**Background**

A toy company with its own plastics moulding shop and hand-assembly benches sells dinosaurs to families with children of three and over. It wants a hand-worked raptor: a child presses the tail, and the raptor bites and roars. It doesn't walk. The company expects to sell 200,000 a year.

**Goals**

- One finger on the tip of the tail, with at most 4 N, makes the trunk rear by at least 8°, shuts the mouth and starts a recorded roar before the teeth meet. When let go, everything returns by itself.
- The open mouth gapes at least 30 mm at the front teeth.
- Each arm can be posed by hand through at least 90°, and stays there.
- The raptor stands unaided on a level table.
- It survives 10,000 bites, and a rough press of 20 N on the tail's tip while its legs are held.
- Factory cost is at most US$3.00, cells included.

**Constraints**

- At rest it fits a space 300 mm long, 130 mm wide and 140 mm high. It weighs at most 175 g.
- A finger caught anywhere between the teeth feels at most 5 N, however hard the tail is pressed.
- At the tail's root, no gap wider than 1 mm may lead into the body at any point of the stroke.
- No piece that fits the small-parts cylinder may come off under a 70 N pull (ISO 8124-1).
- The company's voice chip runs on 3 V. Parents change the cells, which are of a kind sold in shops. Only a tool may open their compartment, and its fastener stays with the toy (IEC 62115).
- The toolroom wants few side slides in its moulds. The benches have screwdrivers, glue and soldering irons, but no ultrasonic welding.

# The design

**One finger, three movements**

The finger has to rear the trunk, shut the jaw and start the sound. A motor could do the first two, but a small one draws about 150 mA. Two button cells have some 10 ohm together, so half of the 3 V would be lost inside them. Larger cells would feed it, but a motor and gears would also have to fit into US$3.00. The child's finger therefore does all the mechanical work, and the cells only make the noise.

The simplest layout makes tail and trunk one rocker on the hips, with a link from the legs to the jaw. The jaw's crank pin must be drawn back 3.7 mm. In a 10° rock that takes a hip crank of 3.7 / (2 sin 5°) = 21 mm, and its link's eye would stand in the skin of the back. So the tail gets its own pivot, 16 mm behind the hips. A 14 mm crank stands above that pivot and pulls a link, which turns a 5.2 mm crank above the jaw's hinge. The tail moves 21° and the jaw 42.8°. At 53 mm from the hinge that is a gape of 2 × 53 × sin 21.4° = 39 mm.

Two equal coil springs bring it all back, each of 0.6 mm wire, 6 mm across, with nine active coils. Their rate is 0.9 N/mm, so fitting them at 17 mm instead of 24 gives 6.3 N. At the hips this acts on 11 mm: 69 N·mm, or 0.5 N at the tail's tip. With the weight of the head I estimate 0.7 to 0.9 N. At the tail the same spring acts on 18.8 mm: 118 N·mm, or 1.0 N at the tip. The trunk therefore rears first, and the bite follows. At the bite the tail's spring alone asks for 1.7 N.

**A bite that spares a finger**

With a rigid link, 10 N on the tail's tip makes 1.2 N·m. Divided by the crank's 8.3 mm of leverage that is 145 N in the link, and more than 30 N at the rear teeth. The link has to yield. It can't be straight anyway: the line between its pins leaves the skin at the dip behind the neck. I let it hang about 20 mm below that line, as a bow of acetal 2.6 mm thick and 4.7 mm wide where it bends most. It replaces a separate overload spring.

How far it can stretch must also be limited. The teeth meet at 21°, and at 25° the tail comes to rest on ribs in the shells. With the jaw blocked wide open, the link is then 4.6 mm longer. I estimate 15 N for that. The worst section is not the widest one but one nearer the tail, where the bow is 3.5 mm wide and hangs 15.5 mm below the line: 15 × 15.5 / 5.3 = 44 MPa. On 4.9 mm of leverage it gives 74 N·mm at the jaw, or 3.5 N at the rearmost tooth, 21 mm out.

The root of the tail is a ball, 29 mm high and 25 mm wide, that turns inside the rump with 0.4 mm of gap. A plain collar would open a wedge on one side as the tail drops. The lips of the ball are also what meets the stop ribs.

**Hips, feet and arms**

An 8 mm acetal shaft joins the legs. Its flats key them together, and it turns in bores of the body shells. A pin on each thigh runs in a slot of the flank and ends the rock at 10°. The feet stand in a stride, the left well ahead of the right, because feet side by side would give such a long body a short base. The tail is hollow and the cells lie low in the belly, to keep the balance forward of the hips.

Each arm is soft TPE with a mushroom on its shoulder, pushed through the flank while warm. Its neck is 0.3 mm shorter than the wall is thick, and that squeeze holds a pose. A screw and washer would do the same with two more pieces a side.

**Skin and moulds**

At 200,000 a year every plastic piece is injection moulded. The body is two ABS shells with 2 mm walls, pulled sideways, so that the grille, the belly door's opening and the crest's slot all lie on the seam and need no slides. Edges that shut steel on steel there lean 3°. Tail and legs are halves too, with 1.8 mm walls. ABS bonds with solvent, which suits benches without a welder. Levers, link and shaft are acetal, because their pivots run with only a dab of grease. The lower teeth are one piece with the jaw.

**The roar**

Two AAA cells weigh about 23 g against 4 g for two LR44. They would take the toy from 156 to 175 g, with nothing left for a larger holder and door. I take LR44. The chip drives a 20 mm, 64 ohm speaker; peaks of 27 mA through 10 ohm leave it 2.7 V. A pin on the tail's lever closes a leaf switch at about 15°. Three pairs of thin wire join cells, speaker and switch to the board, and none crosses a moving joint.

The door's M2 screw has a 1.4 mm waist in a 1.65 mm hole. Its thread cuts through the door's web once, and then can't fall out. The contacts are stamped phosphor bronze.

**On the bench**

The right shell lies flat and takes nearly everything from above: hip shaft, tail, springs, the sound set already soldered and tried, the two steel pins, jaw lever, link, throat with tongue, and crest. The left shell closes it with five screws. Then come the upper teeth, jaw, cells, door and legs. For repair, the left leg comes off through a screw in its thigh, and the shell screws are driven from that side. The right leg is bonded shut over its hip screw and stays on its shell.

Cost decides much of this: no motor, one spring and one pin design each used twice, and two lengths of tapping screw for twelve places.

**Against the brief**

- Press of 4 N: not met by one finger alone, which tips the toy. With the legs held it is estimated at up to 2.4 N with friction; to be tested.
- Rearing 8°: met, 10°. Gape 30 mm: met, about 39 mm. Roar before the bite: met, 15° against 21°.
- Return: to be tested. The tail's spring has 118 N·mm at rest, against about 10 from the tail's weight.
- Arms: range met, 112°; holding a pose is to be tested.
- Standing unaided: to be tested. Pressing the tail tips so light a toy at about 0.2 N, so the other hand must hold the legs. Springs weak enough to avoid that would leave little to overcome friction, and feet that resist 2.4 N would reach far back under the tail. One finger alone is thus not enough, so I ask the buyer before release: may the child's other hand hold the legs? If not, such feet have to be worked out; the model doesn't have them.
- 10,000 bites: to be tested. The tail's spring reaches about 1,000 MPa at the stop, close to half the wire's strength.
- Rough press of 20 N: to be tested. It puts about 100 N on the stop rib in each shell and 110 N on each hip pin.
- Space: met, 269 × 112 × 125 mm. Mass: met, an estimated 156 g.
- Finger force 5 N: worked out at 3.5 N; to be tested, since the bow's stiffness is an estimate.
- Tail gap 1 mm: met, 0.4 mm, and at most 0.7 with the play to one side. At both ends of the stroke the ball still reaches about 2 mm past the rim.
- Few side slides: met for the openings on the seam, which need none; the soles, the arms, the jaw's lever and the hip shaft still need them. That is at least eight pieces, so the toolroom has to say whether it accepts so many.
- Bench tools: met, with screws, glue and solder, except for the arms. They have to be warmed, for which the benches still need a warm-water bath or the like.
- Shop-sold cells and tool-only door: met. Captive fastener: drawn, with a 2 mm thread behind the 1.65 mm hole; a pull on the loosened screw has to show that it holds.
- 3 V: met with fresh cells, 2.7 V at the peaks. On part-used cells the chip gets about 2.35 V at the peaks, so I need its lowest working voltage from the company.
- Pull of 70 N: not met yet by the jaw's lever, as shown below; the rest is to be tested, the crest too. The tongue sees 2.6 MPa at its eye. In the crest, a small quill that stood free would see about 10 MPa and might tear off, and a child could choke on it. So the quills are joined to their tips in one sail, 4.5 mm thick, and only grooves set them off. To see no more than the tongue, it needs 70 / 2.6 = 27 mm² wherever it can be gripped. Bitten 3 mm deep, its narrowest corner is 8 mm wide, and 3.5 mm thick even along a groove: 28 mm². Below each peg's hole lie at least 3.2 mm of crest, or 2 × 3.2 × 4.5 = 29 mm², where 1.2 mm would leave only 11.
- US$3.00: not costed. Bought pieces, moulding and bench time have to be priced and added up before release.

The jaw is too long for the small-parts cylinder, but it is a weak spot. Seventy newtons square to its tip puts 70 × 45 / 27 = 117 MPa in the lever's arm, more than acetal bears. I chose a lever slim enough to hide in the throat, but its broken end could cut a child. To stay at 50 MPa, about three quarters of acetal's yield, the arm needs a section modulus of 70 × 45 / 50 = 63 mm³ both upright and sideways before release, and the jaw's screw a test at the same pull. That makes the arm some 7.3 mm square, so its 6.8 mm slot in the gullet must be widened and its room under the tongue checked. The throat's notch, 7.6 mm wide, must grow with it. A thicker arm alone isn't enough: the lever's end in the jaw has only (6 − 1.7) × 5.4² / 6 = 21 mm³ at its screw hole, and a jaw pulled down prises at its screw with 70 × 40 / 4.2, or about 670 N. Arm, seat and screw therefore have to be worked out together, and the model doesn't have this yet.

design.py (build123d, millimetres) builds the pieces and their assembly, and ends with product, the parts list, where each made piece names the folder of its shop programs. Its other words: bodies: what moves as one, the first standing still; joins: how the copies of a body hold; joints: a tree, each at 0 in the pose drawn; after: joints that move first; holds_by: the pair that keeps a setting, or hand, or load; flexible: thin and springy; stops: copies that meet at the end of a range; loops: pins that close a linkage; followers: pushed along until they touch; springs: their two ends; cables: drawn only; order: each copy with the way it comes from, and how far; show: about six seconds of the product at work; set: formed after fitting; flexes: a piece that bends as the hinge; yearly: how many are made in a year; spec: the ratings, loads, sizes and flows of such a product; turn: leaves its place by turning. Part 1 of 3:

FILE: design.py
import math
from bisect import bisect
from copy import deepcopy
from functools import cache
from itertools import accumulate, pairwise

from build123d import *
from build123d.topology import fix


# x is forward. Places in the side view are (x, z); angles in it count from +x toward +z.
RIGHT, LEFT = -1, 1
OUTER, INNER = 1, -1

# Axes, all along y
HIP = (-4, 71)
TAIL_PIVOT = (-20, 73)
JAW_HINGE = (74, 96)
SHOULDER = (36, 60)
HIP_ROCK, JAW_STROKE = 10, 42.8
TAIL_BITE, TAIL_STROKE = 21, 25  # where the teeth meet; where the tail meets its stop, with the link sprung
ARM_BACK, ARM_FORWARD = 16, 96

# Moulding
WALL, THIN_WALL, RIB = 2, 1.8, 1.3
DRAFT, RIB_DRAFT = 1.5, 0.7
SHUT_OFF = 3  # on the edges of a window at the seam, where the mould's halves shut on each other
PLAY = 0.25  # on the diameter of a pivot
FIT = 0.1  # on the diameter of a peg
GAP = 0.3  # between faces that pass each other
FAR = 30  # beyond the flanks

# Skins. A row is one section: its two rails (x, z, x, z), half its width, its fullness at each rail,
# where it is widest (0 to 1 from rail to rail), and the depth of the skin's folds.
RIM_X = -25.5  # the seam between trunk and tail
BODY_LENGTHS = 16  # faces along its skin, which runs smoothly through them
BODY = [
    (RIM_X, 88.5, RIM_X, 57.5, 13, 2.2, 2.2, 0.5, 0.1),
    (-19, 90.8, -18, 53, 16, 2.3, 2.2, 0.48, 0.25),
    (-10, 94, -10, 45.5, 19.5, 2.3, 2.3, 0.46, 0.35),
    (1, 97, -1, 40, 21.5, 2.2, 2.4, 0.48, 0.35),
    (11, 94.5, 10, 38, 22, 2.3, 2.5, 0.52, 0.35),
    (20, 90, 23, 38, 22, 2.5, 2.5, 0.53, 0.3),
    (28, 87, 35, 38, 21.5, 2.5, 2.4, 0.52, 0.3),
    (34, 85, 47, 41, 20, 2.3, 2.2, 0.5, 0.3),
    (38, 85, 55, 51, 17.5, 2.2, 2.1, 0.5, 0.4),
    (40.5, 87, 58.8, 62, 15, 2.2, 2.1, 0.5, 0.4),
    (41.8, 91, 62, 71.5, 13.3, 2.1, 2.1, 0.5, 0.4),
    (43, 97.5, 69.3, 78.3, 12.8, 2.1, 2.2, 0.5, 0.4),
    (47.5, 104.5, 78, 81.5, 13, 2.1, 2.4, 0.5, 0.4),
    (55.5, 111, 82, 88, 13.5, 2.2, 2.5, 0.55, 0.35),
    (65.5, 116.5, 84, 94, 14, 2.4, 2.5, 0.6, 0.2),
    (73, 122, 86, 97.5, 14, 2.8, 2.5, 0.68, 0),
    (81, 125, 89, 100, 13.5, 3.2, 2.5, 0.72, 0),
    (92, 124.8, 95, 102, 12.5, 3.2, 2.5, 0.74, 0),
    (101, 123.6, 103, 104, 11, 2.9, 2.5, 0.76, 0),
    (111, 123, 113, 106, 9.8, 2.8, 2.5, 0.76, 0),
    (118.5, 123.2, 121, 108, 8.2, 2.7, 2.5, 0.74, 0),
    (122.5, 121.5, 125.3, 109.5, 6.3, 2.4, 2.5, 0.7, 0),
    (125.8, 118.3, 127.5, 111, 3.6, 2.2, 2.2, 0.62, 0),
    (127.4, 115.8, 128.1, 112.5, 1, 2, 2, 0.5, 0),
]
TAIL = [  # it grows out of the ball at its root
    (-21, 84.3, -22, 65, 9.3, 2.1, 2.1, 0.5, 0),
    (-25.5, 85.8, -29.5, 63.6, 10.3, 2.1, 2, 0.48, 0),
    (-29.5, 87.3, -34.5, 62.1, 11.6, 2.1, 2, 0.46, 0.1),
    (-35, 88.2, -40, 61.7, 12.1, 2.2, 2, 0.45, 0.25),
    (-46, 88.3, -51, 63.7, 11.6, 2.1, 2, 0.45, 0.35),
    (-60, 89.7, -68, 70, 10.4, 2.1, 2, 0.45, 0.35),
    (-74, 93.7, -83, 78, 9.2, 2.1, 2, 0.45, 0.35),
    (-88, 101.2, -97, 88, 7.9, 2.1, 2, 0.45, 0.35),
    (-102, 110.2, -109, 99.5, 6.6, 2.1, 2, 0.48, 0.3),
    (-115, 117.8, -120, 109.2, 5.5, 2.2, 2.1, 0.5, 0.2),
    (-126, 122.3, -129, 115, 4.8, 2.4, 2.3, 0.5, 0),
    (-135, 124.8, -137.5, 118.4, 4.2, 2.5, 2.4, 0.5, 0),
    (-138.3, 124.6, -140.2, 120, 3, 2.3, 2.3, 0.5, 0),
    (-139.9, 123.2, -140.6, 121.6, 1, 2, 2, 0.5, 0),
]
# Legs: rear rail, front rail, the outer half's depth, the inner half's depth, folds
LEGS = {
    RIGHT: [
        (-6.5, 87.8, -1.5, 87.8, 1.5, 0.8, 0),
        (-12.5, 85.5, 4.5, 85.5, 5, 1.8, 0.1),
        (-18, 80.3, 10, 80.3, 9, 2.6, 0.15),
        (-21, 71, 12.8, 71, 12, 2.9, 0.2),
        (-19, 61, 13.8, 61, 11.5, 3.1, 0.2),
        (-11.5, 52, 13.8, 51, 9.5, 4.3, 0.25),
        (-7, 46.5, 12.5, 41, 8, 6, 0.25),
        (-8, 45, 6.5, 34.5, 7.5, 6.5, 0.3),
        (-13, 44.5, -1, 31.3, 7.2, 6.5, 0.3),
        (-18.5, 38.5, -6.5, 29, 7.5, 6, 0.3),
        (-23, 30, -9, 26.5, 8.3, 6, 0.3),
        (-20.5, 21, -7.5, 22, 8.5, 7, 0.35),
        (-18, 12, -2, 14, 10.3, 8.5, 0.35),
        (-18, 5, 2, 6, 10.8, 10, 0.2),
        (-17, -1, 2, -1, 10.3, 9.5, 0),
    ],
    LEFT: [
        (-12.5, 85.7, -8, 87.5, 1.5, 0.8, 0),
        (-17, 81.3, -1, 87.3, 5, 1.8, 0.1),
        (-20.2, 75, 5.7, 84.6, 9, 2.6, 0.15),
        (-20, 65, 11.8, 77, 12, 2.9, 0.2),
        (-13, 56, 17.8, 68.5, 11.5, 3.1, 0.2),
        (-2, 50, 23, 59.5, 9.5, 4.3, 0.25),
        (7, 46, 26.5, 50, 8, 6, 0.25),
        (9.5, 43, 26.5, 42, 7.5, 6.5, 0.3),
        (9, 38.5, 24.5, 35.5, 7.2, 6.5, 0.3),
        (10.5, 32.5, 24.5, 31.5, 6.5, 6, 0.3),
        (14.5, 26, 27, 28, 6.5, 6, 0.3),
        (22.5, 18.5, 33, 23, 6.5, 6.5, 0.35),
        (27.5, 10.5, 41.5, 15, 7.5, 8, 0.35),
        (30, 4.5, 47, 6.5, 8.5, 8.5, 0.2),
        (32, -1, 48, -1, 8, 8, 0),
    ],
}
# Where the halves of a leg meet: z, distance from the middle plane at x = 0, and its rise with x
THIGH_Y = 19.5
LEG_SEAMS = {
    RIGHT: [(-5, 35, 0.65), (15, 35, 0.65), (28, 31, 0.3), (42, 24.5, 0.05), (56, 20, 0), (64, THIGH_Y, 0), (95, THIGH_Y, 0)],
    LEFT: [(-5, 13.5, 0.42), (15, 13.5, 0.42), (28, 22, 0.18), (42, 24.5, 0.05), (56, 21, 0.03), (64, THIGH_Y, 0), (95, THIGH_Y, 0)],
}
# Toes, each with its claw: along, z, half height, half width, folds
GROUND_TOE = [(0, 6, 4.5, 3.5, 0), (6, 5.4, 8, 6, 0.4), (15, 4.6, 7.2, 6.2, 0.5), (22, 4.6, 6.9, 6.4, 0.5), (26, 5, 6.3, 6, 0.3), (27.5, 5.8, 4.5, 4.2, 0),
              (31, 6, 4, 3.6, 0), (35, 4.9, 3.1, 2.9, 0), (38, 2.9, 2.1, 2.1, 0), (39.2, 1.1, 0.9, 1, 0)]
SICKLE_TOE = [(-2, 8.5, 3.5, 2.5, 0), (3, 10.5, 5.8, 5.5, 0.3), (9, 15, 5.2, 5.5, 0.5), (12, 19, 4.8, 4.6, 0.3), (13.2, 20.2, 3.9, 2.6, 0), (17.5, 22.8, 4, 2.45, 0),
              (23.5, 22.9, 3.5, 2.3, 0), (27.6, 20.3, 2.6, 2, 0), (29.3, 17.3, 1.7, 1.6, 0), (29.5, 15.5, 0.8, 0.8, 0)]
SICKLE_POCKETS = {RIGHT: (7.8, 13.5, 4.6, 2.6, 42, 3), LEFT: (10.8, 16, 4.2, 2.2, 55, 0.8)}  # along, z, half length, half height, slope, depth past the middle
SICKLE_LEAN = (15, 0.6, 14, 0.35)  # from which z it leans inward, and by how much; the same along it
# Each toe's rows, the half that carries it, its root's x, and its foreshortening by splay
TOES = {
    RIGHT: [(GROUND_TOE, OUTER, -11, 0.8), (GROUND_TOE, INNER, -5, 0.85), (SICKLE_TOE, INNER, -1, 1)],
    LEFT: [(GROUND_TOE, OUTER, 33, 0.89), (GROUND_TOE, INNER, 36, 0.93), (SICKLE_TOE, INNER, 36, 0.85)],
}
TOE_SPREAD = {  # x, and how far the toe's middle lies from the leg's seam there
    (RIGHT, OUTER): [(-12, 3.5), (5, 6), (22, 9.3)],
    (RIGHT, INNER): [(-8, 0.8), (-1, 1.2), (6, 5.8), (15, 9), (30, 14.5)],
    (LEFT, OUTER): [(32, 3.5), (50, 6), (69, 9.2)],
    (LEFT, INNER): [(32, 0.8), (40, 1.2), (47, 5), (58, 6.3), (74, 8.2)],
}
ARM_Y = 23.5
SHOULDER_CAP = [(34.7, 67.3, 37.3, 67.3, 0.9, 0), (31.2, 65.6, 40.8, 65.6, 3.1, 0.1), (28.7, 60.5, 43.3, 60.5, 5, 0.1), (29.8, 55, 42.8, 55, 4.5, 0.2)]
ARMS = {  # rear rail, front rail, half thickness, folds
    RIGHT: [*SHOULDER_CAP, (32, 50, 41.8, 50.2, 3.9, 0.2), (33, 44, 42.3, 46, 3.8, 0.2), (34.5, 37, 43, 43.8, 3.8, 0.2), (38.5, 33, 44.2, 43, 3.8, 0.2), (46.5, 35, 48, 43.5, 3.8, 0.25),
            (53, 37.5, 54.5, 44.7, 3.4, 0.3), (57, 35.5, 61, 44, 3.3, 0.3), (61.5, 31, 67.5, 42.3, 3.5, 0.3), (66, 29.5, 71.5, 40, 3.2, 0.2), (70, 32, 72.7, 36.5, 1.2, 0)],
    LEFT: [*SHOULDER_CAP, (32, 49, 42, 49.5, 3.9, 0.2), (32, 42, 42, 44, 3.8, 0.2), (31.5, 34.5, 42.3, 41.3, 3.8, 0.2), (35.5, 29.5, 43.3, 40.3, 3.8, 0.2), (45, 30, 47, 39.8, 3.8, 0.25),
           (56, 31.8, 56, 39, 3.3, 0.3), (64.5, 32.5, 60.3, 40.5, 3.3, 0.3), (71.5, 38.5, 62, 45, 3.5, 0.3), (74.5, 43, 65, 49, 3.2, 0.2), (73.5, 47.5, 70, 50, 1.2, 0)],
}
FINGERS = {  # each centre line: root, two knuckles, the claw's root, bend and tip
    RIGHT: [[(63, 39.7), (73.5, 39.7), (83, 40.2), (92, 35), (96.3, 32), (99.3, 27.8)],
            [(65, 36.7), (73.5, 32.7), (80.3, 28.5), (84, 21.5), (85.3, 17.8), (85, 14.2)],
            [(61.5, 36.5), (67, 29.7), (71.3, 23.3), (71, 18.6), (69.7, 17.1), (68, 16.2)]],
    LEFT: [[(65, 41), (65.3, 51), (66.2, 59), (69.7, 64), (73, 66.1), (76.8, 66.2)],
           [(67.5, 43), (73, 50.3), (78, 54.5), (85, 53.3), (88.6, 51.2), (90.7, 47.8)],
           [(68, 40.5), (76, 44), (82.8, 43.3), (84.6, 36.3), (84.3, 32.3), (82.8, 28.5)]],
}
FINGER_RADIUS, CLAW_RADIUS = 2.7, 2.1

# Relief on the skins: from (x, z) to (x, z), half width, height
MUSCLES = [(-8, 88, 9, 82, 10, 1.8), (33, 66, 37, 65, 12, 2.4), (45, 66, 48, 72, 6, 2), (22, 66, 22, 50, 5, -0.6), (48, 70, 60, 94, 4, -0.5), (74, 108, 86, 110.5, 5, 0.6), (103, 116.5, 113, 117, 5, -0.8)]
FACE = [(83, 116.6, 89.5, 117, 5.6, -0.8), (79, 120.5, 85, 123.2, 2.6, 1.1), (85, 123.2, 92.5, 121.8, 2.6, 1.2), (80, 112.4, 91.5, 112.6, 1.5, 0.7), (94, 117.2, 102, 115.6, 1.1, -0.35),
        (96, 118.5, 97, 122, 2, 0.7), (103, 119.5, 112, 119.5, 2.5, -0.3), (119, 120.8, 121.5, 120.5, 2.8, 0.8), (120, 120.8, 120.7, 120.3, 1.3, -1.3)]
EYE, EYE_Y, EYEBALL = (86.3, 116.9), 8.9, (7.6, 4.6)  # half length, radius
BEAD_ROWS = [((68, 105.3), (90, 109), 8, 1.9, 0.6), ((93, 109.6), (125, 115.8), 12, 1.8, 0.6), ((75.5, 119.5), (83, 123), 3, 2.4, 1), ((87, 123.3), (91.5, 122.5), 2, 2.5, 1.1),
             ((99.5, 122.3), (114.5, 121.3), 6, 1.7, 0.6), ((69, 108.3), (78, 109.6), 4, 1.7, 0.4), ((72.5, 114.5), (73.5, 117.5), 2, 1.9, 0.7),
             ((93.5, 119.8), (99, 119), 3, 1.6, 0.5)]  # scales: from, to, count, radius, height
CREASES = [((101, 113.2), (118, 116.4), 7, 2, 110, 1.2, -0.25), ((-2, 92.5), (27, 84.5), 7, 13, -48, 1.5, -0.4),
           ((49, 48), (56.5, 66), 7, 7, 165, 1.4, -0.3)]  # rows over the lip, the back and the chest: from, to, count, length, direction, half width, height
ARM_MUSCLES = [(36, 60, 36.5, 56, 6, 0.6), (31.5, 53, 37, 50.5, 1.6, -0.6), (37, 50.5, 42, 52.5, 1.6, -0.6), (36.5, 50, 36.5, 42, 1.5, -0.5), (39.5, 48, 40, 44, 2.5, 0.4)]
THIGH = {RIGHT: [(5, 72, 7, 47, 5, 1), (0, 70, 1.5, 46, 2.8, -0.8), (-12, 74, -6, 55, 5, 0.6), (-12, 39, -9, 40, 4, 0.8), (-12, 25, -8, 12, 1.8, 0.7)],
         LEFT: [(4, 75, 20, 52, 5, 1), (0, 71, 15, 49, 2.8, -0.8), (-12, 71, 2, 56, 5, 0.6), (14, 40, 14, 37, 4, 0.8), (24, 25, 36, 13, 1.8, 0.7)]}
TAIL_RIDGE = [(-30, 78, -62, 81.5, 3.5, 0.6), (-62, 81.5, -92, 94.5, 3, 0.5)]
FOLD_PITCH = 3.4

# Mouth. Sizes on the jaw and the palate are (along, up) from the hinge.
JAW_DROP, LIP_RISE = 31.5, 11.3
JAW_LIP, UPPER_LIP = 4.3, 7.8
JAW_WALL = 2.4
JAW = [(-9, 13, 20, 3.6), (2, 13.4, 20, 3.6), (11, 13.2, 18, 3.4), (18, 12.3, 17.2, 3), (24, 10.6, 13.4, 2.7), (30, 8.7, 11, 2.6), (38, 6.9, 9.2, 2.5), (46, 5.4, 7, 2.5),
       (51, 4.4, 5.1, 2.4), (53.6, 2.9, 3.1, 2.2), (54.5, 1, 1.3, 2)]  # along, half width, depth, fullness
CHEEK, CHEEK_RADIUS, CHEEK_SLOPE = (-3, -0.3), 4.5, 28
LOWER_TEETH = ([(21, 10.25), (30, 7.45), (38, 5.65), (46, 4.15), (50.5, 3.2), (52.4, 1.8), (53, 0)], 15, 2.4)  # line, count a side, height
UPPER_TEETH = ([(22.6, 10.7), (31, 9.4), (40, 8.2), (48, 6.6), (52.5, 4.3), (54.6, 1.8), (54.9, 0)], 14, 2.3)
TOOTH = (1.25, 1)  # half length and half width at the root
TOOTH_SIZES = [(0, 0.85), (0.3, 1), (0.7, 0.75), (1, 0.65)]  # from the back of a row to its front
JAW_SCALES = (3.3, 2.6, 0.45)  # along the lower lip: pitch, depth, height
PALATE, PALATE_PEGS, PALATE_PEG = 1.1, (27, 45), 2.4
MOUTH_Y, SNOUT_END = 17, 120
GULLET_RADIUS, GULLET_Y, GULLET_EDGE, GULLET_FRONT, GULLET_SILL = 13.5, 9, 4, 85.3, 92
GULLET_GAP = 0.4  # the jaw is relieved by so much where it swings round the gullet
THROAT_X, THROAT_PLATE, THROAT_TOP, THROAT_TABS = 82.5, 1.4, 108, (93, 104)
THROAT_RIBS, THROAT_NOTCH = (-4.8, 0, 4.8), 102.2
TONGUE_PIVOT, TONGUE_LIFT = (80.2, 97.5), 21
TONGUE = [(*TONGUE_PIVOT, 2, 3.1), (84.5, 97.4, 2.35, 3.4), (90.9, 97.1, 2.2, 3.4), (98.4, 94.6, 2, 3.4), (105.9, 92.6, 2, 3.2), (114.5, 93.1, 1.9, 2.8), (121, 94.3, 1.7, 2.3),
          (124, 95.1, 1.4, 1.7), (125.2, 95.4, 0.6, 0.7)]
TONGUE_EYE, TONGUE_Y, TONGUE_HEEL = 6.2, 3.5, 103.4  # a pin through its eye holds it: 70 N puts 2.6 MPa on the eye, 3.5 on the blade
# The crest is one sail, blunt all round: a bite 3 deep takes in at least 8 of its width. A pull of 70 N needs 27 mm2 there, and below each peg's hole.
CREST_SAIL = [(49.5, 104.4), (69.8, 118.3), (69.3, 120.3), (66.5, 122.1), (61, 124), (54.5, 124.1), (48.5, 123), (43.8, 120), (40.3, 115.6), (38.6, 110.6), (39.4, 106.6),
              (42.5, 105.2), (47.6, 106.3)]
QUILL_GROOVES = [[(63.5, 118.4), (60, 119.7), (56, 120.3), (52, 120.1), (48.5, 118.9), (45.6, 117)],
                 [(57, 114.8), (53.5, 116), (49.5, 116.1), (45.8, 115), (43, 113), (41.4, 110.8)],
                 [(51.5, 110.4), (48.6, 111.1), (45.6, 110.7), (43.2, 109.3), (41.8, 107.4)]]
GROOVE_WIDE, GROOVE_DEEP = 0.9, 0.5
CREST_ROOT = [(48.3, 104.6), (55.7, 110.7), (65.7, 116.2), (70.3, 119.7), (71.3, 116.5), (71.3, 110.5), (68.2, 106.2), (55.3, 99.6), (51, 101.8)]  # under the skin
CREST_PEGS, CREST_PEG, CREST_Y = [(55.5, 104.7), (66, 110.7)], 2.4, 2.25

# Hips and shoulders; behind the limbs
HIP_PAD_Y, HIP_RECESS = 16, 17.7
THIGH_RECESS = {RIGHT: [(13.4, 74), (14.7, 62), (14.7, 34)], LEFT: [(11.6, 79), (18.6, 69), (23.8, 60), (27.4, 50), (27.4, 34)]}
SHAFT, SHAFT_FLATS, SHAFT_END, SHAFT_WEB, JOURNAL_Y = 8, 5.5, 22, 2.4, 11.5
COLLAR, COLLAR_OFFSET, COLLAR_THICK = 10, 1.5, 1.6  # set off toward the shaft's arm, clear of the tail spring's channel
HIP_STOP, HIP_STOP_RADIUS, HIP_STOP_ANGLE = 5.5, 12.5, -95
HIP_HUB, HIP_RIBS = 11.8, (HIP_STOP_ANGLE, 25, 145)
SHOULDER_PAD_Y, SHOULDER_RECESS, RECESS_SIDES = 19, 8, ((270, 6.2), (-3, 6.9))  # each side's direction, and how far it passes from the axis
ARM_SEAT = [(-6.2, 0), (-3.1, -12), (5.2, -12), (6.8, -0.5), (4, 6.2), (-4, 6.2)]  # the shoulder's flat underside; its heel meets the recess's sides
# Each arm's mushroom is pushed through the flank while warm. A pull of 70 N puts 2.2 MPa on its neck and 1.7 on its square ledge.
PEG_NECK, PEG_HEAD, PEG_LAND, PEG_NOSE, PEG_CORE, ARM_PAD, ARM_SQUEEZE = 7, 10.2, 1.2, 2.6, 2.6, 10, 0.3
LEG_FLOOR, LEG_STEP = 2.4, 0.6  # the room's floor; how far the posts meet beyond the seam
LEG_SCREWS = {RIGHT: (-10, 11), LEFT: (35, 11.5)}
LEG_PEGS = {RIGHT: [(-4, 81.5), (3, 44)], LEFT: [(-8, 80.8), (18, 45)]}
SOLE_POCKET = [(19, 3.6, 9), (24.5, 3.5, 8.8), (28, 2, 8), (32.5, 1.3, 7), (34.5, 0.7, 4)]  # along the toe, half width, height
SOLE_POCKET_ROOT = {OUTER: [(14.2, 1, 3), (16, 2.8, 8.6)], INNER: [(12, 1, 3), (14, 2.8, 8.6)]}
SOLE_HOLES, SOLE_HOLE = {RIGHT: (2.6, 30.4), LEFT: (46.3, 25.3)}, (3, 7.5)  # under the sickle toe: x and y; its diameter and depth

# Tail and linkage; sizes on the tail lever are from its pivot
BALL_RADIUS, BALL_Y, BALL_WALL, BALL_GAP = 14.6, 12.4, 1.6, 0.4  # the tail's root, which turns inside the rump
BALL_LIPS, BALL_HUB, BALL_HUB_Y = (78, -102), 12, 9  # the edges of its mouth, which meet the stop ribs; the hub round the trunnion
STOP_RIB, STOP_REACH = 1.8, 8  # thickness; how near it comes to the pivot
TAIL_ROOM_END = -133
TRUNNION, TRUNNION_Y = 5, 12
LEVER_Y = 1.5
TANG_PEGS, TAIL_PEGS, PEG = [(-15, 1.5), (-29, 3.5)], [(-79, 86.2), (-108, 106.3)], 2.6
TANG_HOLE, TANG_SLOT = 3, 3.3  # the trunnion locates the tail: the near peg has a clearance hole, and the far one turns the lever in a slot of this length
TAIL_CRANK, TAIL_CRANK_ANGLE = 14, 48
JAW_CRANK, JAW_CRANK_ANGLE = 5.2, 81
CRANK_PIN, LINK_Y, LINK_THICK, LINK_EYE = 2.6, 3.3, 2.6, 5.4
LINK_WIDTHS = [(0, 3.6), (0.3, 3.3), (0.55, 4.7), (0.8, 3.3), (1, 3.4)]  # along its length: widest where it bends most
LINK_TAKE_UP = 0.1  # each eye is set in by its play, so that it bears on its pin at rest
LINK_PATH = [(-2, 81.5), (8, 76.4), (18, 76.1), (35, 72.3), (50, 76), (56, 88), (62.3, 97.8)]
LINK_GUIDES = [(-3, 83.8), (58, 96.5)]
SPUR, SPUR_PIN, SPUR_Y = (8, -17), 3.6, 9.3
SPUR_PEG, SPUR_PEG_LEAN = (1.45, 0.7, 4), 24  # in the spring: root and tip radius, length; it leans down at rest, and lines up with the channel at the stop
SWITCH_PIN = 2.2  # closes the switch at 15 degrees, and lifts its blade 3.6 at most, 19 from the root (250 MPa)
LEVER_ARM = [(-2.5, -1), (2.8, -15.3), (7, -18.3), (8, -17), (6, -13.6), (4, -1)]
JAW_PIN, JAW_PIN_LENGTH, JAW_PIN_PLAY, JAW_LEVER_Y, PIN_BOSS = 2, 14, 0.15, 3, 4.4  # the tongue has the same pin
JAW_SEAT, JAW_SCREW, JAW_BOSS, JAW_HEEL, JAW_LEVER_END = -9, 17, 5.4, -10.8, 19.3
JAW_LEVER_ARM = [(-2.4, -1.5), (3, JAW_HEEL), (10.8, JAW_HEEL), (12.6, JAW_SEAT), (JAW_LEVER_END, JAW_SEAT), (JAW_LEVER_END, JAW_SEAT + JAW_BOSS), (12.8, JAW_SEAT + JAW_BOSS),
                 (9.5, -5.6), (5.6, -5.6), (2.8, 0)]
JAW_LEVER_HOLE = ((3.7, -7.3), 2)
JAW_SLOT = [(2.5, JAW_HEEL), (7.4, JAW_HEEL), (7.4, JAW_HEEL - 0.5), (17, JAW_HEEL - 0.5), (14, 5), (8.5, 3)]  # in the gullet; its end is the open stop
SPRING_OUTER, SPRING_WIRE, SPRING_COILS, SPRING_FREE, SPRING_FITTED = 6, 0.6, 9, 24, 17
TAIL_SPRING_ANGLE, HIP_SPRING_ANGLE, SPRING_GUIDE = 28, -28, 6
HIP_ARM, HIP_ARM_THICK, HIP_REST = 11, 3, 3.6  # the post that holds the arm against its spring until the legs are on

# Screws: 2.2 thread-forming, in pilots of 0.8 d
SCREW, PILOT, CLEARANCE, WELL, BOSS, SCREW_FLOOR = 2.2, 1.7, 2.4, 4.7, 4.4, 2
LONG_SCREW, SHORT_SCREW = 9.5, 6.5  # far enough apart to be told at the bench
SHELL_SCREWS = [(-5, 50.5), (12, 87.8), (50.5, 68), (62, 86), (75.5, 112.5)]
SNOUT_PEG = (106, 117)
LIP_WIDE, LIP_HIGH = 0.8, 1
LIP_RUNS = [(0, 0.04, 0.4), (0, 0.7, 0.93), (2, 0.05, 0.13), (2, 0.385, 0.51)]  # rail, and from and to as parts of its length

# Sound module
CELL, CELL_HIGH = 11.6, 5.4  # IEC LR44, 5.0 to 5.4 high
CELLS_AT = (13.5, 46.8)
HOLDER_BASE, HOLDER_DECK, HOLDER_WALL, HOLDER_BORE = 43.6, 47.2, 1.4, 12  # the face that the door's boss meets; the top of the tub
HOLDER_POCKET = 11.1  # between the lips, which stop the cells before a leaf is overbent
HOLDER_LIP, HOLDER_PAD, HOLDER_RELIEF, WING_TOP = 1.6, 2.4, 1.3, 50  # a contact's wings slide in behind the lips, its back on the pad
HOLDER_PEGS, HOLDER_PEG, HOLDER_PEG_Y, HOLDER_Y = (-4, 4), 3, 11, 8.4
# Each leaf's crest meets its cell at the centre. It is pressed back 0.7 (1.7 N), 0.3 by the shortest cells, and 0.85 at the lips (460 MPa).
CONTACT_THICK, CONTACT_WIDE, CONTACT_BEND, CONTACT_FOLD, CONTACT_FOOT, CONTACT_PRELOAD = 0.2, 4, 0.4, 1.3, 40.7, 0.7
CONTACT_TIP, CONTACT_CREST = (1.8, 25), 1  # length and slope beyond the crest; the crest's radius
CONTACT_WINGS, CONTACT_TAG, CONTACT_HOLE = (7, 5), (2.8, 4.6), (1.1, 1.2)  # width and length; the solder hole, and how far it is from the tag's end
DOOR_X, DOOR_Y, DOOR_CORNER, DOOR_SCREW, DOOR_HEAD_Z, DOOR_BOSS = (0, 33), 8.2, 2, 27.6, 40.3, 7
# The captive screw cuts its way through the door's web once; its waist then floats there, and its thread keeps it on the door.
CAPTIVE, CAPTIVE_LONG, CAPTIVE_THREAD, CAPTIVE_WAIST, DOOR_WEB, DOOR_HOLE = 2, 8, 3.2, 1.4, 1.4, 1.65
DOOR = [(-2, 40.3, 1.5), (4, 38.7, 1.3), (10, 38, 1.15), (22, 38, 1.05), (35, 38, 1.2)]  # x, the belly's z, its rise at the door's edge
DOOR_TAB = (-1.7, 1.4, 42.8, 6)  # from and to along x, its underside, its width
NUT_FLATS, NUT_HIGH, NUT_Z = 4, 1.6, 45.3  # ISO 4032 M2
SPEAKER_AT, SPEAKER_TILT, SPEAKER, SPEAKER_RIM, SPEAKER_MAGNET = (44.5, 52.5), 42, 20, 2.4, (11, 1.6)
GRILLE_X, GRILLE_PITCH, GRILLE_SLOT, GRILLE_Y = 35.6, 3, 1.1, (4.5, 5.5, 5.5, 4.5)  # a slot's width at its ends; it widens toward the seam
BOARD, BOARD_CORNER, BOARD_AT, BOARD_Y = (22, 15, 1), 1.5, (34.7, 66.5), -11
BOARD_SCREW, BOARD_PEG = (-6.6, -3.8), (-6.6, 4.3)
BOARD_PADS = {"cell+": (-2.7, 5.8), "cell-": (0, 5.8), "switch1": (-2.7, -5.8), "switch2": (0, -5.8), "speaker+": (9.2, 5.3), "speaker-": (9.2, 2.6)}
WIRE_SLOT = (54, 1.3, 7)  # in the rib over the door's nut: z, width, depth
SWITCH_AT, SWITCH_Y, SWITCH_BODY, SWITCH_SCREW = (13.5, 59.1), 4.5, (9.5, 5, 5), 7
BLADE_THICK, BLADE_WIDE, BLADE_LONG, BLADE_SHORT, BLADE_GAP = 0.15, 3.5, 26.5, 17, 0.9


def toward(start, length, angle):
    return (start[0] + length * math.cos(math.radians(angle)), start[1] + length * math.sin(math.radians(angle)))


def shifted(start, step):
    return (start[0] + step[0], start[1] + step[1])


def between(a, b, t):
    return (a[0] + (b[0] - a[0]) * t, a[1] + (b[1] - a[1]) * t)


def xyz(place, y=0):
    return [place[0], y, place[1]]


def side_plane(place, angle=0, y=0):
    """A plane whose X and Y lie in the side view, turned by the angle; its Z points to the toy's right."""
    return Plane(xyz(place, y), x_dir=xyz(toward((0, 0), 1, angle)), z_dir=(0, -1, 0))


def axis_plane(place, angle):
    """A plane whose Z points along the angle in the side view."""
    return Plane(xyz(place), x_dir=(0, 1, 0), z_dir=xyz(toward((0, 0), 1, angle)))


TAIL_PIN = toward(TAIL_PIVOT, TAIL_CRANK, TAIL_CRANK_ANGLE)
JAW_CRANK_PIN = toward(JAW_HINGE, JAW_CRANK, JAW_CRANK_ANGLE)
TAIL_SPRING = toward(shifted(TAIL_PIVOT, SPUR), SPUR_PIN / 2, TAIL_SPRING_ANGLE)
HIP_SPRING = toward(toward(HIP, HIP_ARM, HIP_SPRING_ANGLE + 90), HIP_ARM_THICK / 2, HIP_SPRING_ANGLE)
SPRING_SEATS = [(toward(start, SPRING_FITTED, angle), angle) for start, angle in ((TAIL_SPRING, TAIL_SPRING_ANGLE), (HIP_SPRING, HIP_SPRING_ANGLE))]
KEEL = Plane((0, JAW_LIP, 0), x_dir=(1, 0, 0), z_dir=(0, 0, -1))
JAW_ROWS = [(u, half, u, -half, deep, full, full, 0.5, 0) for u, half, deep, full in JAW]
JAW_PLANE, PALATE_PLANE = side_plane(JAW_HINGE, -JAW_DROP), side_plane(JAW_HINGE, LIP_RISE)
SPEAKER_PLANE = axis_plane(SPEAKER_AT, SPEAKER_TILT + 90)
BOARD_PLANE = Plane(xyz(BOARD_AT, BOARD_Y), x_dir=(1, 0, 0), z_dir=(0, 1, 0))
SWITCH_BOSS = shifted(SWITCH_AT, (SWITCH_SCREW, 0))
BLADE_ROOT, SHORT_BLADE_ROOT = (shifted(SWITCH_AT, (0, way * (BLADE_GAP + BLADE_THICK) / 2)) for way in (-1, 1))
HOLDER_TOP = CELLS_AT[1] + HOLDER_BORE / 2 + HOLDER_WALL
CONTACT_BACK = HOLDER_POCKET / 2 + HOLDER_LIP + CONTACT_THICK / 2  # from the middle of the cells


def on_board(spot):
    return (BOARD_AT[0] + spot[0], BOARD_AT[1] - spot[1])


# ---- Sculpted bodies


def smooth(knots, rows):
    """A function that runs through the rows at the knots, and never overshoots them."""
    rates = [[(v - u) / (t1 - t0) for u, v in zip(a, b)] for (a, b), (t0, t1) in zip(pairwise(rows), pairwise(knots))]
    slopes = [rates[0], *([2 * p * q / (p + q) if p * q > 0 else 0 for p, q in zip(a, b)] for a, b in pairwise(rates)), rates[-1]]

    def row_at(s):
        k = min(max(bisect(knots, s) - 1, 0), len(rows) - 2)
        h = knots[k + 1] - knots[k]
        t = min(max((s - knots[k]) / h, 0), 1)
        return [(1 + 2 * t) * (1 - t) ** 2 * a + t * (1 - t) ** 2 * h * p + t * t * (3 - 2 * t) * b + t * t * (t - 1) * h * q
                for a, b, p, q in zip(rows[k], rows[k + 1], slopes[k], slopes[k + 1])]

    return row_at


def table(rows):
    return smooth([row[0] for row in rows], [row[1:] for row in rows])


def spread(rows, step):
    """An even number of rows at equal steps through the given ones, each with its distance along the skin."""
    runs = [0, *accumulate(math.hypot((math.dist(a[:2], b[:2]) + math.dist(a[2:4], b[2:4])) / 2, a[4] - b[4]) for a, b in pairwise(rows))]
    row_at, count = smooth(runs, rows), 2 * round(runs[-1] / step / 2) + 1
    return [(runs[-1] * k / count, row_at(runs[-1] * k / count)) for k in range(count + 1)]


def railed(spine):
    """Rows with rails, from rows (x, z, half height, ...) along a centre line."""
    rows = []
    for k, (x, z, half, *rest) in enumerate(spine):
        a, b = spine[max(k - 1, 0)], spine[min(k + 1, len(spine) - 1)]
        way = math.degrees(math.atan2(b[1] - a[1], b[0] - a[0]))
        rows.append((*toward((x, z), half, way + 90), *toward((x, z), half, way - 90), *rest))
    return rows


def inset(rows, wall, widths=1):
    """The rows of the room inside a skin; those that leave no room are dropped."""
    rows, room = [row for _, row in spread(rows, 2)], []
    for k, row in enumerate(rows):
        a, b = rows[max(k - 1, 0)], rows[min(k + 1, len(rows) - 1)]
        span = math.dist(row[:2], row[2:4])
        ux, uz = (row[2] - row[0]) / span, (row[3] - row[1]) / span
        ahead = [abs((b[i] - a[i]) * uz - (b[i + 1] - a[i + 1]) * ux) + 1e-6 for i in (0, 2)]
        first, second = (wall * min(math.dist(a[i:i + 2], b[i:i + 2]) / d, 2.5) for i, d in zip((0, 2), ahead))
        deep = [row[i] - wall * math.hypot(1, 2 * (b[i] - a[i]) / sum(ahead)) for i in range(4, 4 + widths)]
        if span - first - second > 2 and deep[0] > 1:
            room.append((row[0] + ux * first, row[1] + uz * first, row[2] - ux * second, row[3] - uz * second, *(max(d, 0.6) for d in deep), *row[4 + widths:]))
    return room


def arch(span, high, count, full=(2, 2), widest=0.5, draft=0):
    """Evenly spaced points (across, up) of a half section, from rail to rail."""
    fine = []
    for k in range(121):
        t = math.pi * k / 120
        power, reach = (full[0], widest * span) if k <= 60 else (full[1], (1 - widest) * span)
        up = high * math.sin(t) ** (2 / power) if 0 < k < 120 else 0
        fine.append((widest * span - (reach - up * math.tan(math.radians(draft))) * math.copysign(abs(math.cos(t)) ** (2 / power), math.cos(t)), up))
    runs = [0, *accumulate(math.dist(a, b) for a, b in pairwise(fine))]
    spots = [(min(bisect(runs, s := runs[-1] * k / count) - 1, 119), s) for k in range(count + 1)]
    return [between(fine[i], fine[i + 1], (s - runs[i]) / (runs[i + 1] - runs[i])) for i, s in spots]


def relief(strokes):
    """The height of these swellings and hollows at each place of the side view; they die out toward the parting."""

    def height(x, z, up):
        total = 0
        for x0, z0, x1, z1, half, high in strokes:
            if min(x0, x1) - half < x < max(x0, x1) + half:
                t = ((x - x0) * (x1 - x0) + (z - z0) * (z1 - z0)) / (math.dist((x0, z0), (x1, z1)) ** 2 + 1e-9)
                total += high * max(1 - (math.dist((x, z), between((x0, z0), (x1, z1), min(max(t, 0), 1))) / half) ** 2, 0) ** 2
        return total * min(up / 4, 1)

    return height


def fold(run, girth):
    """Wrinkles across a limb, 0 to 1: they wander, fork and fade round its girth."""
    wander = 0.3 * math.sin(girth / 2.9 + run / 7) + 0.22 * math.sin(girth / 1.7 - run / 3.1) + 0.3 * math.sin(run / 4.3)
    return math.sin(math.pi * (run / FOLD_PITCH + wander)) ** 2 * (0.75 + 0.25 * math.sin(girth / 2.3 + run / 2.1))


def sections(rows, step):
    """Each section's run and row, and how much room its two rails leave for folds, which die out inside a bend."""
    rows = spread(rows, step)
    for (run, row), (_, other) in zip(rows, [*rows[1:], rows[-2]]):
        yield run, row, [min(math.dist(row[k:k + 2], other[k:k + 2]) / step, 1.3) for k in (0, 2)]


def carve(row, points, run, folds, stretch, raised, draft):
    """A half section's points as (x, up, z), lifted by folds and relief, with no overhang toward either rail."""
    span, last, pitch = math.dist(row[:2], row[2:4]), len(points) - 1, math.dist(*points[:2])
    lifted = []
    for k, (across, up) in enumerate(points):
        a, b = points[max(k - 1, 0)], points[min(k + 1, last)]
        way = math.atan2(b[1] - a[1], b[0] - a[0])
        rise = folds * fold(run, (k - last / 2) * pitch) * min(stretch[0] + (stretch[1] - stretch[0]) * across / span, 1) ** 2
        if raised:
            rise += raised(*between(row[:2], row[2:4], across / span), up)
        lifted.append([across - rise * math.sin(way), up + rise * math.cos(way) if 0 < k < last else 0])
    for k in range(1, last // 2):
        for here, before, inward in ((lifted[k], lifted[k - 1], 1), (lifted[last - k], lifted[last - k + 1], -1)):
            here[0] = inward * max(inward * here[0], inward * before[0] + abs(here[1] - before[1]) * math.tan(math.radians(draft)))
    return [xyz(between(row[:2], row[2:4], across / span), up) for across, up in lifted]


def spline(points, tangents=None):
    return Edge.make_spline(points, tangents, parameters=list(range(len(points))), scale=False)


def half_skin(rows, step, count, raised=None, room=False):
    """The half of a body that lies toward +y. A room has no folds, and reaches past the middle plane."""
    wires = []
    for run, row, stretch in sections(rows, step):
        outline = arch(math.dist(row[:2], row[2:4]), row[4], count, row[5:7], row[7], DRAFT)
        points = [Vector(p) for p in carve(row, outline, run, 0 if room else row[8], stretch, raised, DRAFT)]
        if room:
            points = [points[0] - Vector(0, points[1].Y, 0), *points, points[-1] - Vector(0, points[-2].Y, 0)]
        wires.append(Wire([spline(points), Edge.make_line(points[-1], points[0])]))
    return Solid.make_loft(wires)


def in_lengths(half, count):
    """The same half body, with its skin divided into so many short faces, which features join far sooner than one long one."""
    skin, faces = half.faces().sort_by(SortBy.AREA)[-1], half.faces().filter_by(GeomType.PLANE)
    for start, end in pairwise(k / count for k in range(count + 1)):
        length = deepcopy(skin)
        length.geom_adaptor().Segment(0, 1, start, end)
        faces.append(Face(fix(length.wrapped.EmptyCopied())))  # with edges round what is left of it
    seam = Wire(faces.edges().filter_by(lambda edge: (edge @ 0.5).Y < FIT))
    return Solid(Shell([*faces, Face(seam)]))


def limb(rows, step, count, lie, widths=1, raised=None, room=False):
    """A whole limb, whose widest line lies at y = lie(x, z). Its rows give one half thickness, or an outer and an inner one."""
    wires = []
    for run, row, stretch in sections(rows, step):
        span, folds = math.dist(row[:2], row[2:4]), 0 if room else row[4 + widths]
        outer, inner = (carve(row, arch(span, high, count), run, folds, stretch, lift, 0) for high, lift in ((row[4], raised), (row[3 + widths], None)))
        ring = [Vector(x, lie(x, z) + way * up, z) for way, half in ((1, outer[:-1]), (-1, inner[:0:-1])) for x, up, z in half]
        ring = ring[count // 2:] + ring[:count // 2 + 1]
        crown, keel = (ring[1] - ring[-2]) / 2, (ring[count + 1] - ring[count - 1]) / 2
        wires.append(Wire([spline(ring[:count + 1], [crown, keel]), spline(ring[count:], [0.97 * keel, 0.97 * crown])]))
    return Solid.make_loft(wires)


def within(lie, x0, x1, z0, z1, depth=80, step=3):
    """All that lies on the -y side of the surface y = lie(x, z)."""
    wires, across, levels = [], max(round((x1 - x0) / step), 4), 2 * round((z1 - z0) / step / 2) + 1
    for k in range(levels + 1):
        z = z0 + (z1 - z0) * k / levels
        top = [Vector(x := x0 + (x1 - x0) * i / across, lie(x, z), z) for i in range(across + 1)]
        corners = [top[-1], Vector(x1, -depth, z), Vector(x0, -depth, z), top[0]]
        wires.append(Wire([spline(top), *(Edge.make_line(a, b) for a, b in pairwise(corners))]))
    return Solid.make_loft(wires)


# ---- Plain features along y. Halves are built on the left, and the right ones mirrored.


def post(place, d, tip, root, draft=RIB_DRAFT):
    """A round post or hole, d across at its tip, which widens toward its root."""
    wide = d + 2 * abs(root - tip) * math.tan(math.radians(draft))
    plane = Plane(xyz(place, tip), x_dir=(0.6, 0, 0.8), z_dir=(0, root - tip, 0))
    return Solid.make_cone(d / 2, wide / 2, abs(root - tip), plane) if draft else Solid.make_cylinder(d / 2, abs(root - tip), plane)


def lead_in(place, d, y):
    """The chamfer at the mouth of a hole that runs from y toward the flank."""
    return post(place, d - 0.2, y + 0.55, y - 0.1, 40)


def slab(sketch, tip, root, draft=RIB_DRAFT):
    """An outline in the side view, true at y = tip, which widens toward y = root."""
    if root < tip:
        return slab(sketch, -tip, -root, draft).mirror(Plane.XZ)
    face = sketch.face()
    if not draft:
        return side_plane((0, 0), y=root) * Solid.extrude(face, Vector(0, 0, root - tip))
    grown = Face(face.outer_wire().offset_2d((root - tip) * math.tan(math.radians(draft)), Kind.INTERSECTION))
    return side_plane((0, 0), y=root) * Solid.extrude_taper(grown if grown.normal_at().Z > 0 else -grown, Vector(0, 0, root - tip), draft)


def polygon(points, place=(0, 0), angle=0):
    with BuildSketch() as outline:
        with Locations(Location((*place, 0), angle)):
            Polygon(*points, align=None)
    return outline.sketch


def oblong(x0, x1, z0, z1, place=(0, 0), angle=0):
    return polygon([(x0, z0), (x1, z0), (x1, z1), (x0, z1)], place, angle)


def drum(place, radius, half, edge):
    """A drum about y with rounded edges."""
    with BuildPart() as part:
        with Locations(side_plane(place, 180).location):
            Cylinder(radius, 2 * half)
        fillet(part.edges().filter_by(GeomType.CIRCLE), edge)
    return part.part


def tail_ball(grow=0, whole=True):
    """The ball at the tail's root, or its half toward +y."""
    with BuildPart() as ball:
        with BuildSketch(Plane(xyz(TAIL_PIVOT), x_dir=(1, 0, 0), z_dir=(0, 0, 1))):
            Ellipse(BALL_RADIUS + grow, BALL_Y + grow)
            Rectangle(FAR, 2 * FAR if whole else FAR, align=(Align.MIN, Align.CENTER if whole else Align.MIN), mode=Mode.INTERSECT)
        revolve(axis=Axis(xyz(TAIL_PIVOT), (0, 1, 0)))
    return ball.part


def upright(sketch, tip, root, draft=RIB_DRAFT):
    """An outline in plan, the same on both sides, true at z = tip, which widens toward z = root."""
    return slab(sketch, tip, root, draft).rotate(Axis.X, 90)


def stop_slot(centre, radius, pin, first, last):
    """The slot in which a stop pin swings from one angle to another."""
    slack = math.degrees((GAP / 2 - 0.02) / radius)
    with BuildSketch() as slot:
        SlotArc(Edge.make_three_point_arc(*(toward(centre, radius, a) for a in (first + slack, (first + last) / 2, last - slack))), pin + GAP)
    return slot.sketch


def sided(part, side):
    """Ends a piece: one that was built on the left is mirrored for the right."""
    with BuildPart() as piece:
        add(part)
        if side == RIGHT:
            mirror(about=Plane.XZ, mode=Mode.REPLACE)
    return piece.part


# ---- Body shells


def mouth_outline(grow=0):
    """The opening in which the jaw swings."""
    radius, rear = UPPER_LIP + grow, 270 - JAW_DROP - CHEEK_SLOPE
    cheek = JAW_PLANE.from_local_coords(CHEEK)
    heel = toward((cheek.X, cheek.Z), CHEEK_RADIUS + 0.6 + grow, rear)
    corner = toward(JAW_HINGE, radius, LIP_RISE + 90)
    with BuildSketch() as mouth:
        with Locations(JAW_HINGE):
            Circle(radius)
        Polygon(corner, heel, toward(heel, 32, rear + 90), (140, 70), toward(corner, 68, LIP_RISE), align=None)
    return mouth.sketch


def hip_outline(side, grow=0):
    with BuildSketch() as recess:
        with Locations(HIP):
            Circle(HIP_RECESS)
        Polygon(HIP, (HIP[0] - HIP_RECESS, 66), (HIP[0] - HIP_RECESS, 34), *THIGH_RECESS[side][::-1], align=None)
        if grow:
            offset(amount=grow)
    return recess.sketch


def shoulder_outline(grow=0):
    """Round over the shoulder, and open where the upper arm swings; its two sides are the arm's stops."""
    (back, behind), (forward, ahead) = RECESS_SIDES
    rear, front = toward(SHOULDER, behind + grow, back - 90), toward(SHOULDER, ahead + grow, forward + 90)
    with BuildSketch() as recess:
        with Locations(SHOULDER):
            Circle(SHOULDER_RECESS + grow)
        Polygon(rear, toward(rear, 24, back), toward(SHOULDER, 36, (back + forward) / 2 + 180), toward(front, 24, forward), front, align=None)
    return recess.sketch


def rail_band(rail, first, last, near, far):
    """A band along the back's or the belly's seam, from near to far under the skin."""
    rows = [row for _, row in spread(BODY, 2)]
    line = [row[rail:rail + 2] for row in rows[round(first * len(rows)):round(last * len(rows))]]
    ways = [math.degrees(math.atan2(b[1] - a[1], b[0] - a[0])) + (90 if rail else -90) for a, b in zip([line[0], *line], [*line[1:], line[-1]])]
    edges = [[toward(p, depth, way) for p, way in zip(line, ways)] for depth in (near, far)]
    with BuildSketch() as band:
        with BuildLine():
            Spline(*edges[0])
            Spline(*edges[1])
            Line(edges[0][0], edges[1][0])
            Line(edges[0][-1], edges[1][-1])
        make_face()
    return band.sketch


def body_skin():
    """Trunk, neck and skull, with the mouth cut out and the gullet standing in it."""
    scales = [(*between(a, b, k / (count - 1)), *between(a, b, k / (count - 1)), radius, high) for a, b, count, radius, high in BEAD_ROWS for k in range(count)]
    creases = [(*(foot := between(a, b, k / (count - 1))), *toward(foot, long, way), half, high) for a, b, count, long, way, half, high in CREASES for k in range(count)]
    with BuildPart() as gullet:
        add(drum(JAW_HINGE, GULLET_RADIUS, GULLET_Y, GULLET_EDGE))
        add(slab(oblong(JAW_HINGE[0], JAW_HINGE[0] + FAR, GULLET_SILL + 1, THROAT_TOP), 0, GULLET_Y, 0))
        add(slab(oblong(40, GULLET_FRONT - 0.2, 70, 120), GULLET_Y + 1, 0), mode=Mode.INTERSECT)
    with BuildPart() as mouth:
        add(slab(mouth_outline(), -1, MOUTH_Y, 1))
        add(gullet.part, mode=Mode.SUBTRACT)
    with BuildPart() as eye:
        with BuildSketch(Plane(xyz(EYE, EYE_Y), x_dir=(1, 0, 0), z_dir=(0, 0, -1))):
            Ellipse(*EYEBALL)
            split(bisect_by=Plane.XZ, keep=Keep.BOTTOM)
        revolve(axis=Axis(xyz(EYE, EYE_Y), (1, 0, 0)))
    with BuildPart() as skin:
        add(in_lengths(half_skin([(RIM_X - 4, BODY[0][1], RIM_X - 4, *BODY[0][3:]), *BODY], 0.75, 56, relief(MUSCLES + FACE + scales + creases)), BODY_LENGTHS))
        add([mouth.part, slab(oblong(RIM_X - 10, RIM_X, 50, 95), -0.1, FAR)], mode=Mode.SUBTRACT)
        add([eye.part, gullet.part & slab(oblong(JAW_HINGE[0] + 1, GULLET_FRONT + 1, 70, 120), 0, FAR, 0)])
    return skin.part


def body_inside(depth):
    """The body's half, so deep under its skin."""
    rows = inset(BODY, depth)
    return half_skin([(RIM_X - 3, rows[0][1], RIM_X - 3, *rows[0][3:]), *rows], 2.5, 20, relief(MUSCLES), room=True)


@cache
def body_hull():
    with BuildPart() as room:
        add(body_inside(WALL))
        add([slab(mouth_outline(WALL - 0.2), -5, MOUTH_Y, 1),
             slab(shoulder_outline(WALL), SHOULDER_PAD_Y - WALL, FAR, DRAFT), slab(oblong(SNOUT_END, 140, 100, 130), -5, FAR, DRAFT)], mode=Mode.SUBTRACT)
        add(drum(JAW_HINGE, GULLET_RADIUS - THIN_WALL, GULLET_Y - THIN_WALL, GULLET_EDGE - THIN_WALL))
        add(slab(oblong(JAW_HINGE[0], GULLET_FRONT + 0.7, GULLET_SILL, THROAT_TOP + 1.5), GULLET_Y - THIN_WALL, -1))
        add(tail_ball(BALL_GAP))
    with BuildPart() as hull:
        add(body_skin())
        add(room.part, mode=Mode.SUBTRACT)
    return hull.part


def spring_seat(side):
    """On the right a buttressed channel that takes a spring's end and stops it bowing, on the left a rib that keeps it there."""
    half, long, guide = SPRING_OUTER / 2 + 0.25, 2.5, SPRING_GUIDE
    with BuildPart() as seat:
        for place, angle in SPRING_SEATS:
            if side == RIGHT:
                add(slab(polygon([(-guide, -half), (-guide, -half - RIB), (RIB, -half - RIB), (RIB, half + RIB), (-guide, half + RIB), (-guide, half), (0, half), (0, -half)], toward(place, 0.03, angle), angle), -half + 0.7, FAR))
            else:
                add(slab(oblong(0, RIB, -2.2, 2.2, place, angle), half + 0.1, FAR))
            add(slab(oblong(-long, RIB / 2, -RIB / 2, RIB / 2, place, angle), half, FAR))
            add(slab(oblong(RIB / 2, RIB + long, -RIB / 2 + 0.05, RIB / 2 - 0.05, place, angle), 0 if side == RIGHT else half + 0.5, FAR))
    return seat.part

def speaker_seat():
    """Two baffles with the speaker's rim between them."""
    reach, room = SPEAKER / 2 + 0.15, SPEAKER_RIM + 0.2
    with BuildPart() as seat:
        for low in (-RIB - 0.1, room - 0.1):
            add(slab(oblong(-reach - RIB, reach + RIB, low, low + RIB, SPEAKER_AT, SPEAKER_TILT), 0.1, FAR))
        for middle in (-reach - RIB / 2 + 0.2, 0, reach + RIB / 2 - 0.2):
            add(slab(oblong(middle - RIB / 2, middle + RIB / 2, -RIB / 2, room + RIB / 2, SPEAKER_AT, SPEAKER_TILT), 0.2, FAR))
        with Locations(SPEAKER_PLANE.offset(SPEAKER_RIM / 2).location):
            Cylinder(reach, room + 0.05, mode=Mode.SUBTRACT)
            Cylinder(reach - 1.4, 10, mode=Mode.SUBTRACT)
    return seat.part


def tail_stops(side):
    """Two buttressed ribs that the lips of the tail's ball meet, at rest and at the end of the stroke. They keep clear of the lever and the link."""
    upper, lower = BALL_LIPS[0], BALL_LIPS[1] + TAIL_STROKE
    lever, link = LEVER_Y + 0.4, LINK_Y + LINK_THICK + 0.8
    middle, reach = (STOP_REACH + BALL_RADIUS) / 2 + 1, BALL_RADIUS + 7
    with BuildPart() as ribs:
        for angle, way, tip in ((upper, -1, lever if side == RIGHT else link), (lower, 1, lever)):
            add(slab(oblong(STOP_REACH, reach, *sorted((0, way * STOP_RIB)), TAIL_PIVOT, angle), tip, FAR))
            add(slab(oblong(middle - RIB / 2, middle + RIB / 2, *sorted((way * STOP_RIB / 2, way * (STOP_RIB + 2))), TAIL_PIVOT, angle), tip + 1.8, FAR))
    return ribs.part


def switch_seat():
    """A post for the switch's screw, and a fork that clasps the other end of its block."""
    half = SWITCH_BODY[2] / 2 + 0.08
    with BuildPart() as seat:
        add(slab(oblong(0.3, 0.3 + RIB, -half - RIB, half + RIB, SWITCH_AT), -SWITCH_Y - 2.5, FAR))
        add(slab(oblong(-1, 3, -half + 0.03, half - 0.03, SWITCH_AT), -SWITCH_Y, -SWITCH_Y - 3), mode=Mode.SUBTRACT)
        add([post(SWITCH_BOSS, BOSS, -SWITCH_Y, FAR), slab(oblong(1, SWITCH_SCREW - 1.5, -RIB / 2, RIB / 2, SWITCH_AT), -SWITCH_Y + 0.3, FAR)])
    return seat.part


@cache
def shell_core():
    """The room and half the wall, which trims what stands in a shell."""
    return body_inside(WALL / 2) + slab(polygon([(-5, 54), (55, 54), (60, 100), (112, 112), (112, 120), (60, 109), (48, 80), (-5, 82)]), -FAR, 1, 0)


def shell_fittings(side):
    """All that stands inside a shell."""
    pins = (JAW_HINGE, JAW_LEVER_Y + 0.2), (TONGUE_PIVOT, TONGUE_Y + 0.2)
    with BuildPart() as fittings:
        add(slab(hip_outline(side, WALL), HIP_PAD_Y - WALL, FAR + 1, DRAFT))
        add(post(HIP, SHAFT + 2 * THIN_WALL, JOURNAL_Y, FAR))
        add(post(TAIL_PIVOT, TRUNNION + 2 * THIN_WALL, BALL_HUB_Y + GAP, FAR))
        add([post(place, PIN_BOSS, y, GULLET_Y - 1) for place, y in pins])
        add([post(shifted(CELLS_AT, (x, 0)), HOLDER_PEG + 2 * RIB, HOLDER_Y, FAR) for x in HOLDER_PEGS])
        add([post(place, CREST_PEG + 2, CREST_Y + FIT, FAR) for place in CREST_PEGS])
        add([post(place, BOSS if side == RIGHT else WELL + 2 * RIB, 0, FAR) for place in SHELL_SCREWS])
        add(post(SNOUT_PEG, PEG + 2 * 1.1, 0, FAR))
        add([spring_seat(side), speaker_seat(), tail_stops(side)])
        level, wide, deep = WIRE_SLOT  # a rib keeps the door's nut in; on the right it also holds the cells' leads
        add(slab(oblong(DOOR_SCREW - RIB / 2, DOOR_SCREW + RIB / 2, HOLDER_DECK + 0.3, level + (2.5 if side == RIGHT else -2)), 1.3, FAR))
        if side == RIGHT:
            add(post(SNOUT_PEG, PEG - 0.1, -3, 1))
            add([post(place, CREST_PEG - 0.2, -CREST_Y - 1.8, CREST_Y + 1) for place in CREST_PEGS])
            add([post(on_board(spot), BOSS, -BOARD_Y, FAR) for spot in (BOARD_SCREW, BOARD_PEG)])
            add(post(on_board(BOARD_PEG), CLEARANCE - 0.2, -BOARD_Y - 2, -BOARD_Y + 1))
            add([switch_seat(), post(toward(HIP_SPRING, -HIP_ARM_THICK - HIP_REST / 2 - 0.1, HIP_SPRING_ANGLE), HIP_REST, -2.5, FAR)])
            add(slab(oblong(DOOR_SCREW - 1.5, DOOR_SCREW + 1.5, level - wide / 2, level + wide / 2), deep, 0), mode=Mode.SUBTRACT)
            pilots = [*((place, 0) for place in SHELL_SCREWS), (on_board(BOARD_SCREW), -BOARD_Y), (SWITCH_BOSS, -SWITCH_Y)]
            add([post(place, PILOT - 0.1, y + 9, y - 1) for place, y in pilots], mode=Mode.SUBTRACT)
            add([lead_in(place, PILOT, y) for place, y in pilots], mode=Mode.SUBTRACT)
        else:
            add([slab(oblong(-RIB / 2, RIB / 2, -2.5, 2.5, place), LINK_Y + LINK_THICK + GAP, FAR) for place in LINK_GUIDES])
            add([post(SNOUT_PEG, PEG - 0.05, 7, -1), *(post(place, CREST_PEG - FIT / 2, CREST_Y + 2.3, 0) for place in CREST_PEGS)], mode=Mode.SUBTRACT)
        add([post(shifted(CELLS_AT, (x, 0)), HOLDER_PEG + FIT, HOLDER_PEG_Y + 0.5, 5) for x in HOLDER_PEGS], mode=Mode.SUBTRACT)
        add(post(TAIL_PIVOT, TRUNNION + PLAY, TRUNNION_Y + 0.4, 5), mode=Mode.SUBTRACT)
        add([lead_in(HIP, SHAFT + PLAY, JOURNAL_Y), lead_in(TAIL_PIVOT, TRUNNION + PLAY, BALL_HUB_Y + GAP), *(lead_in(place, JAW_PIN, y) for place, y in pins),
             *(lead_in(shifted(CELLS_AT, (x, 0)), HOLDER_PEG + FIT, HOLDER_Y) for x in HOLDER_PEGS)], mode=Mode.SUBTRACT)
        add(shell_core(), mode=Mode.INTERSECT)
    return fittings.part


def door_outline(grow=0, draft=DRAFT):
    """Its ends lean in from the seam, for the shells' draft. More draft widens it at the seam, and leaves the corners that locate the door."""
    (x0, x1), half = (DOOR_X[0] - grow, DOOR_X[1] + grow), DOOR_Y + grow
    lean, flare = (half * math.tan(math.radians(angle)) for angle in (DRAFT, draft))
    with BuildSketch() as outline:
        Polygon((x0 + lean - flare, 0), (x0 + lean, -half), (x1 - lean, -half), (x1 - lean + flare, 0), (x1 - lean, half), (x0 + lean, half), align=None)
        fillet(outline.vertices().filter_by(lambda v: abs(v.Y) > 1), DOOR_CORNER + grow)
    return outline.sketch


def seam_openings():
    """The openings that both shells share along their seam: door, grille, crest, jaw lever and the palate's peg holes."""
    with BuildPart() as door:
        extrude(Plane.XY.offset(35) * door_outline(0.15, SHUT_OFF), HOLDER_BASE + 1 - 35)
    grille = [slab(oblong(x := GRILLE_X + k * GRILLE_PITCH, x + GRILLE_SLOT, 35, 42 + 0.9 * k), half, -1, SHUT_OFF) for k, half in enumerate(GRILLE_Y)]
    rear, front = CREST_ROOT[0], CREST_ROOT[3]
    crest = polygon([shifted(rear, (-2.7, 2.7)), shifted(CREST_ROOT[-1], (-0.2, 0.1)), shifted(CREST_PEGS[0], (0, 2.6)), shifted(CREST_ROOT[4], (0.15, 0)), shifted(front, (-0.8, 3)), (55, 120)])
    lever = polygon(JAW_SLOT, JAW_HINGE, -JAW_DROP)
    pegs = [PALATE_PLANE * post((u, 0), PALATE_PEG + FIT, UPPER_LIP - 0.5, UPPER_LIP + WALL + 1, 0) for u in PALATE_PEGS]
    return [door.part, *grille, slab(crest, CREST_Y + FIT / 2, -1, SHUT_OFF), slab(lever, JAW_LEVER_Y + 0.4, -1), *pegs]
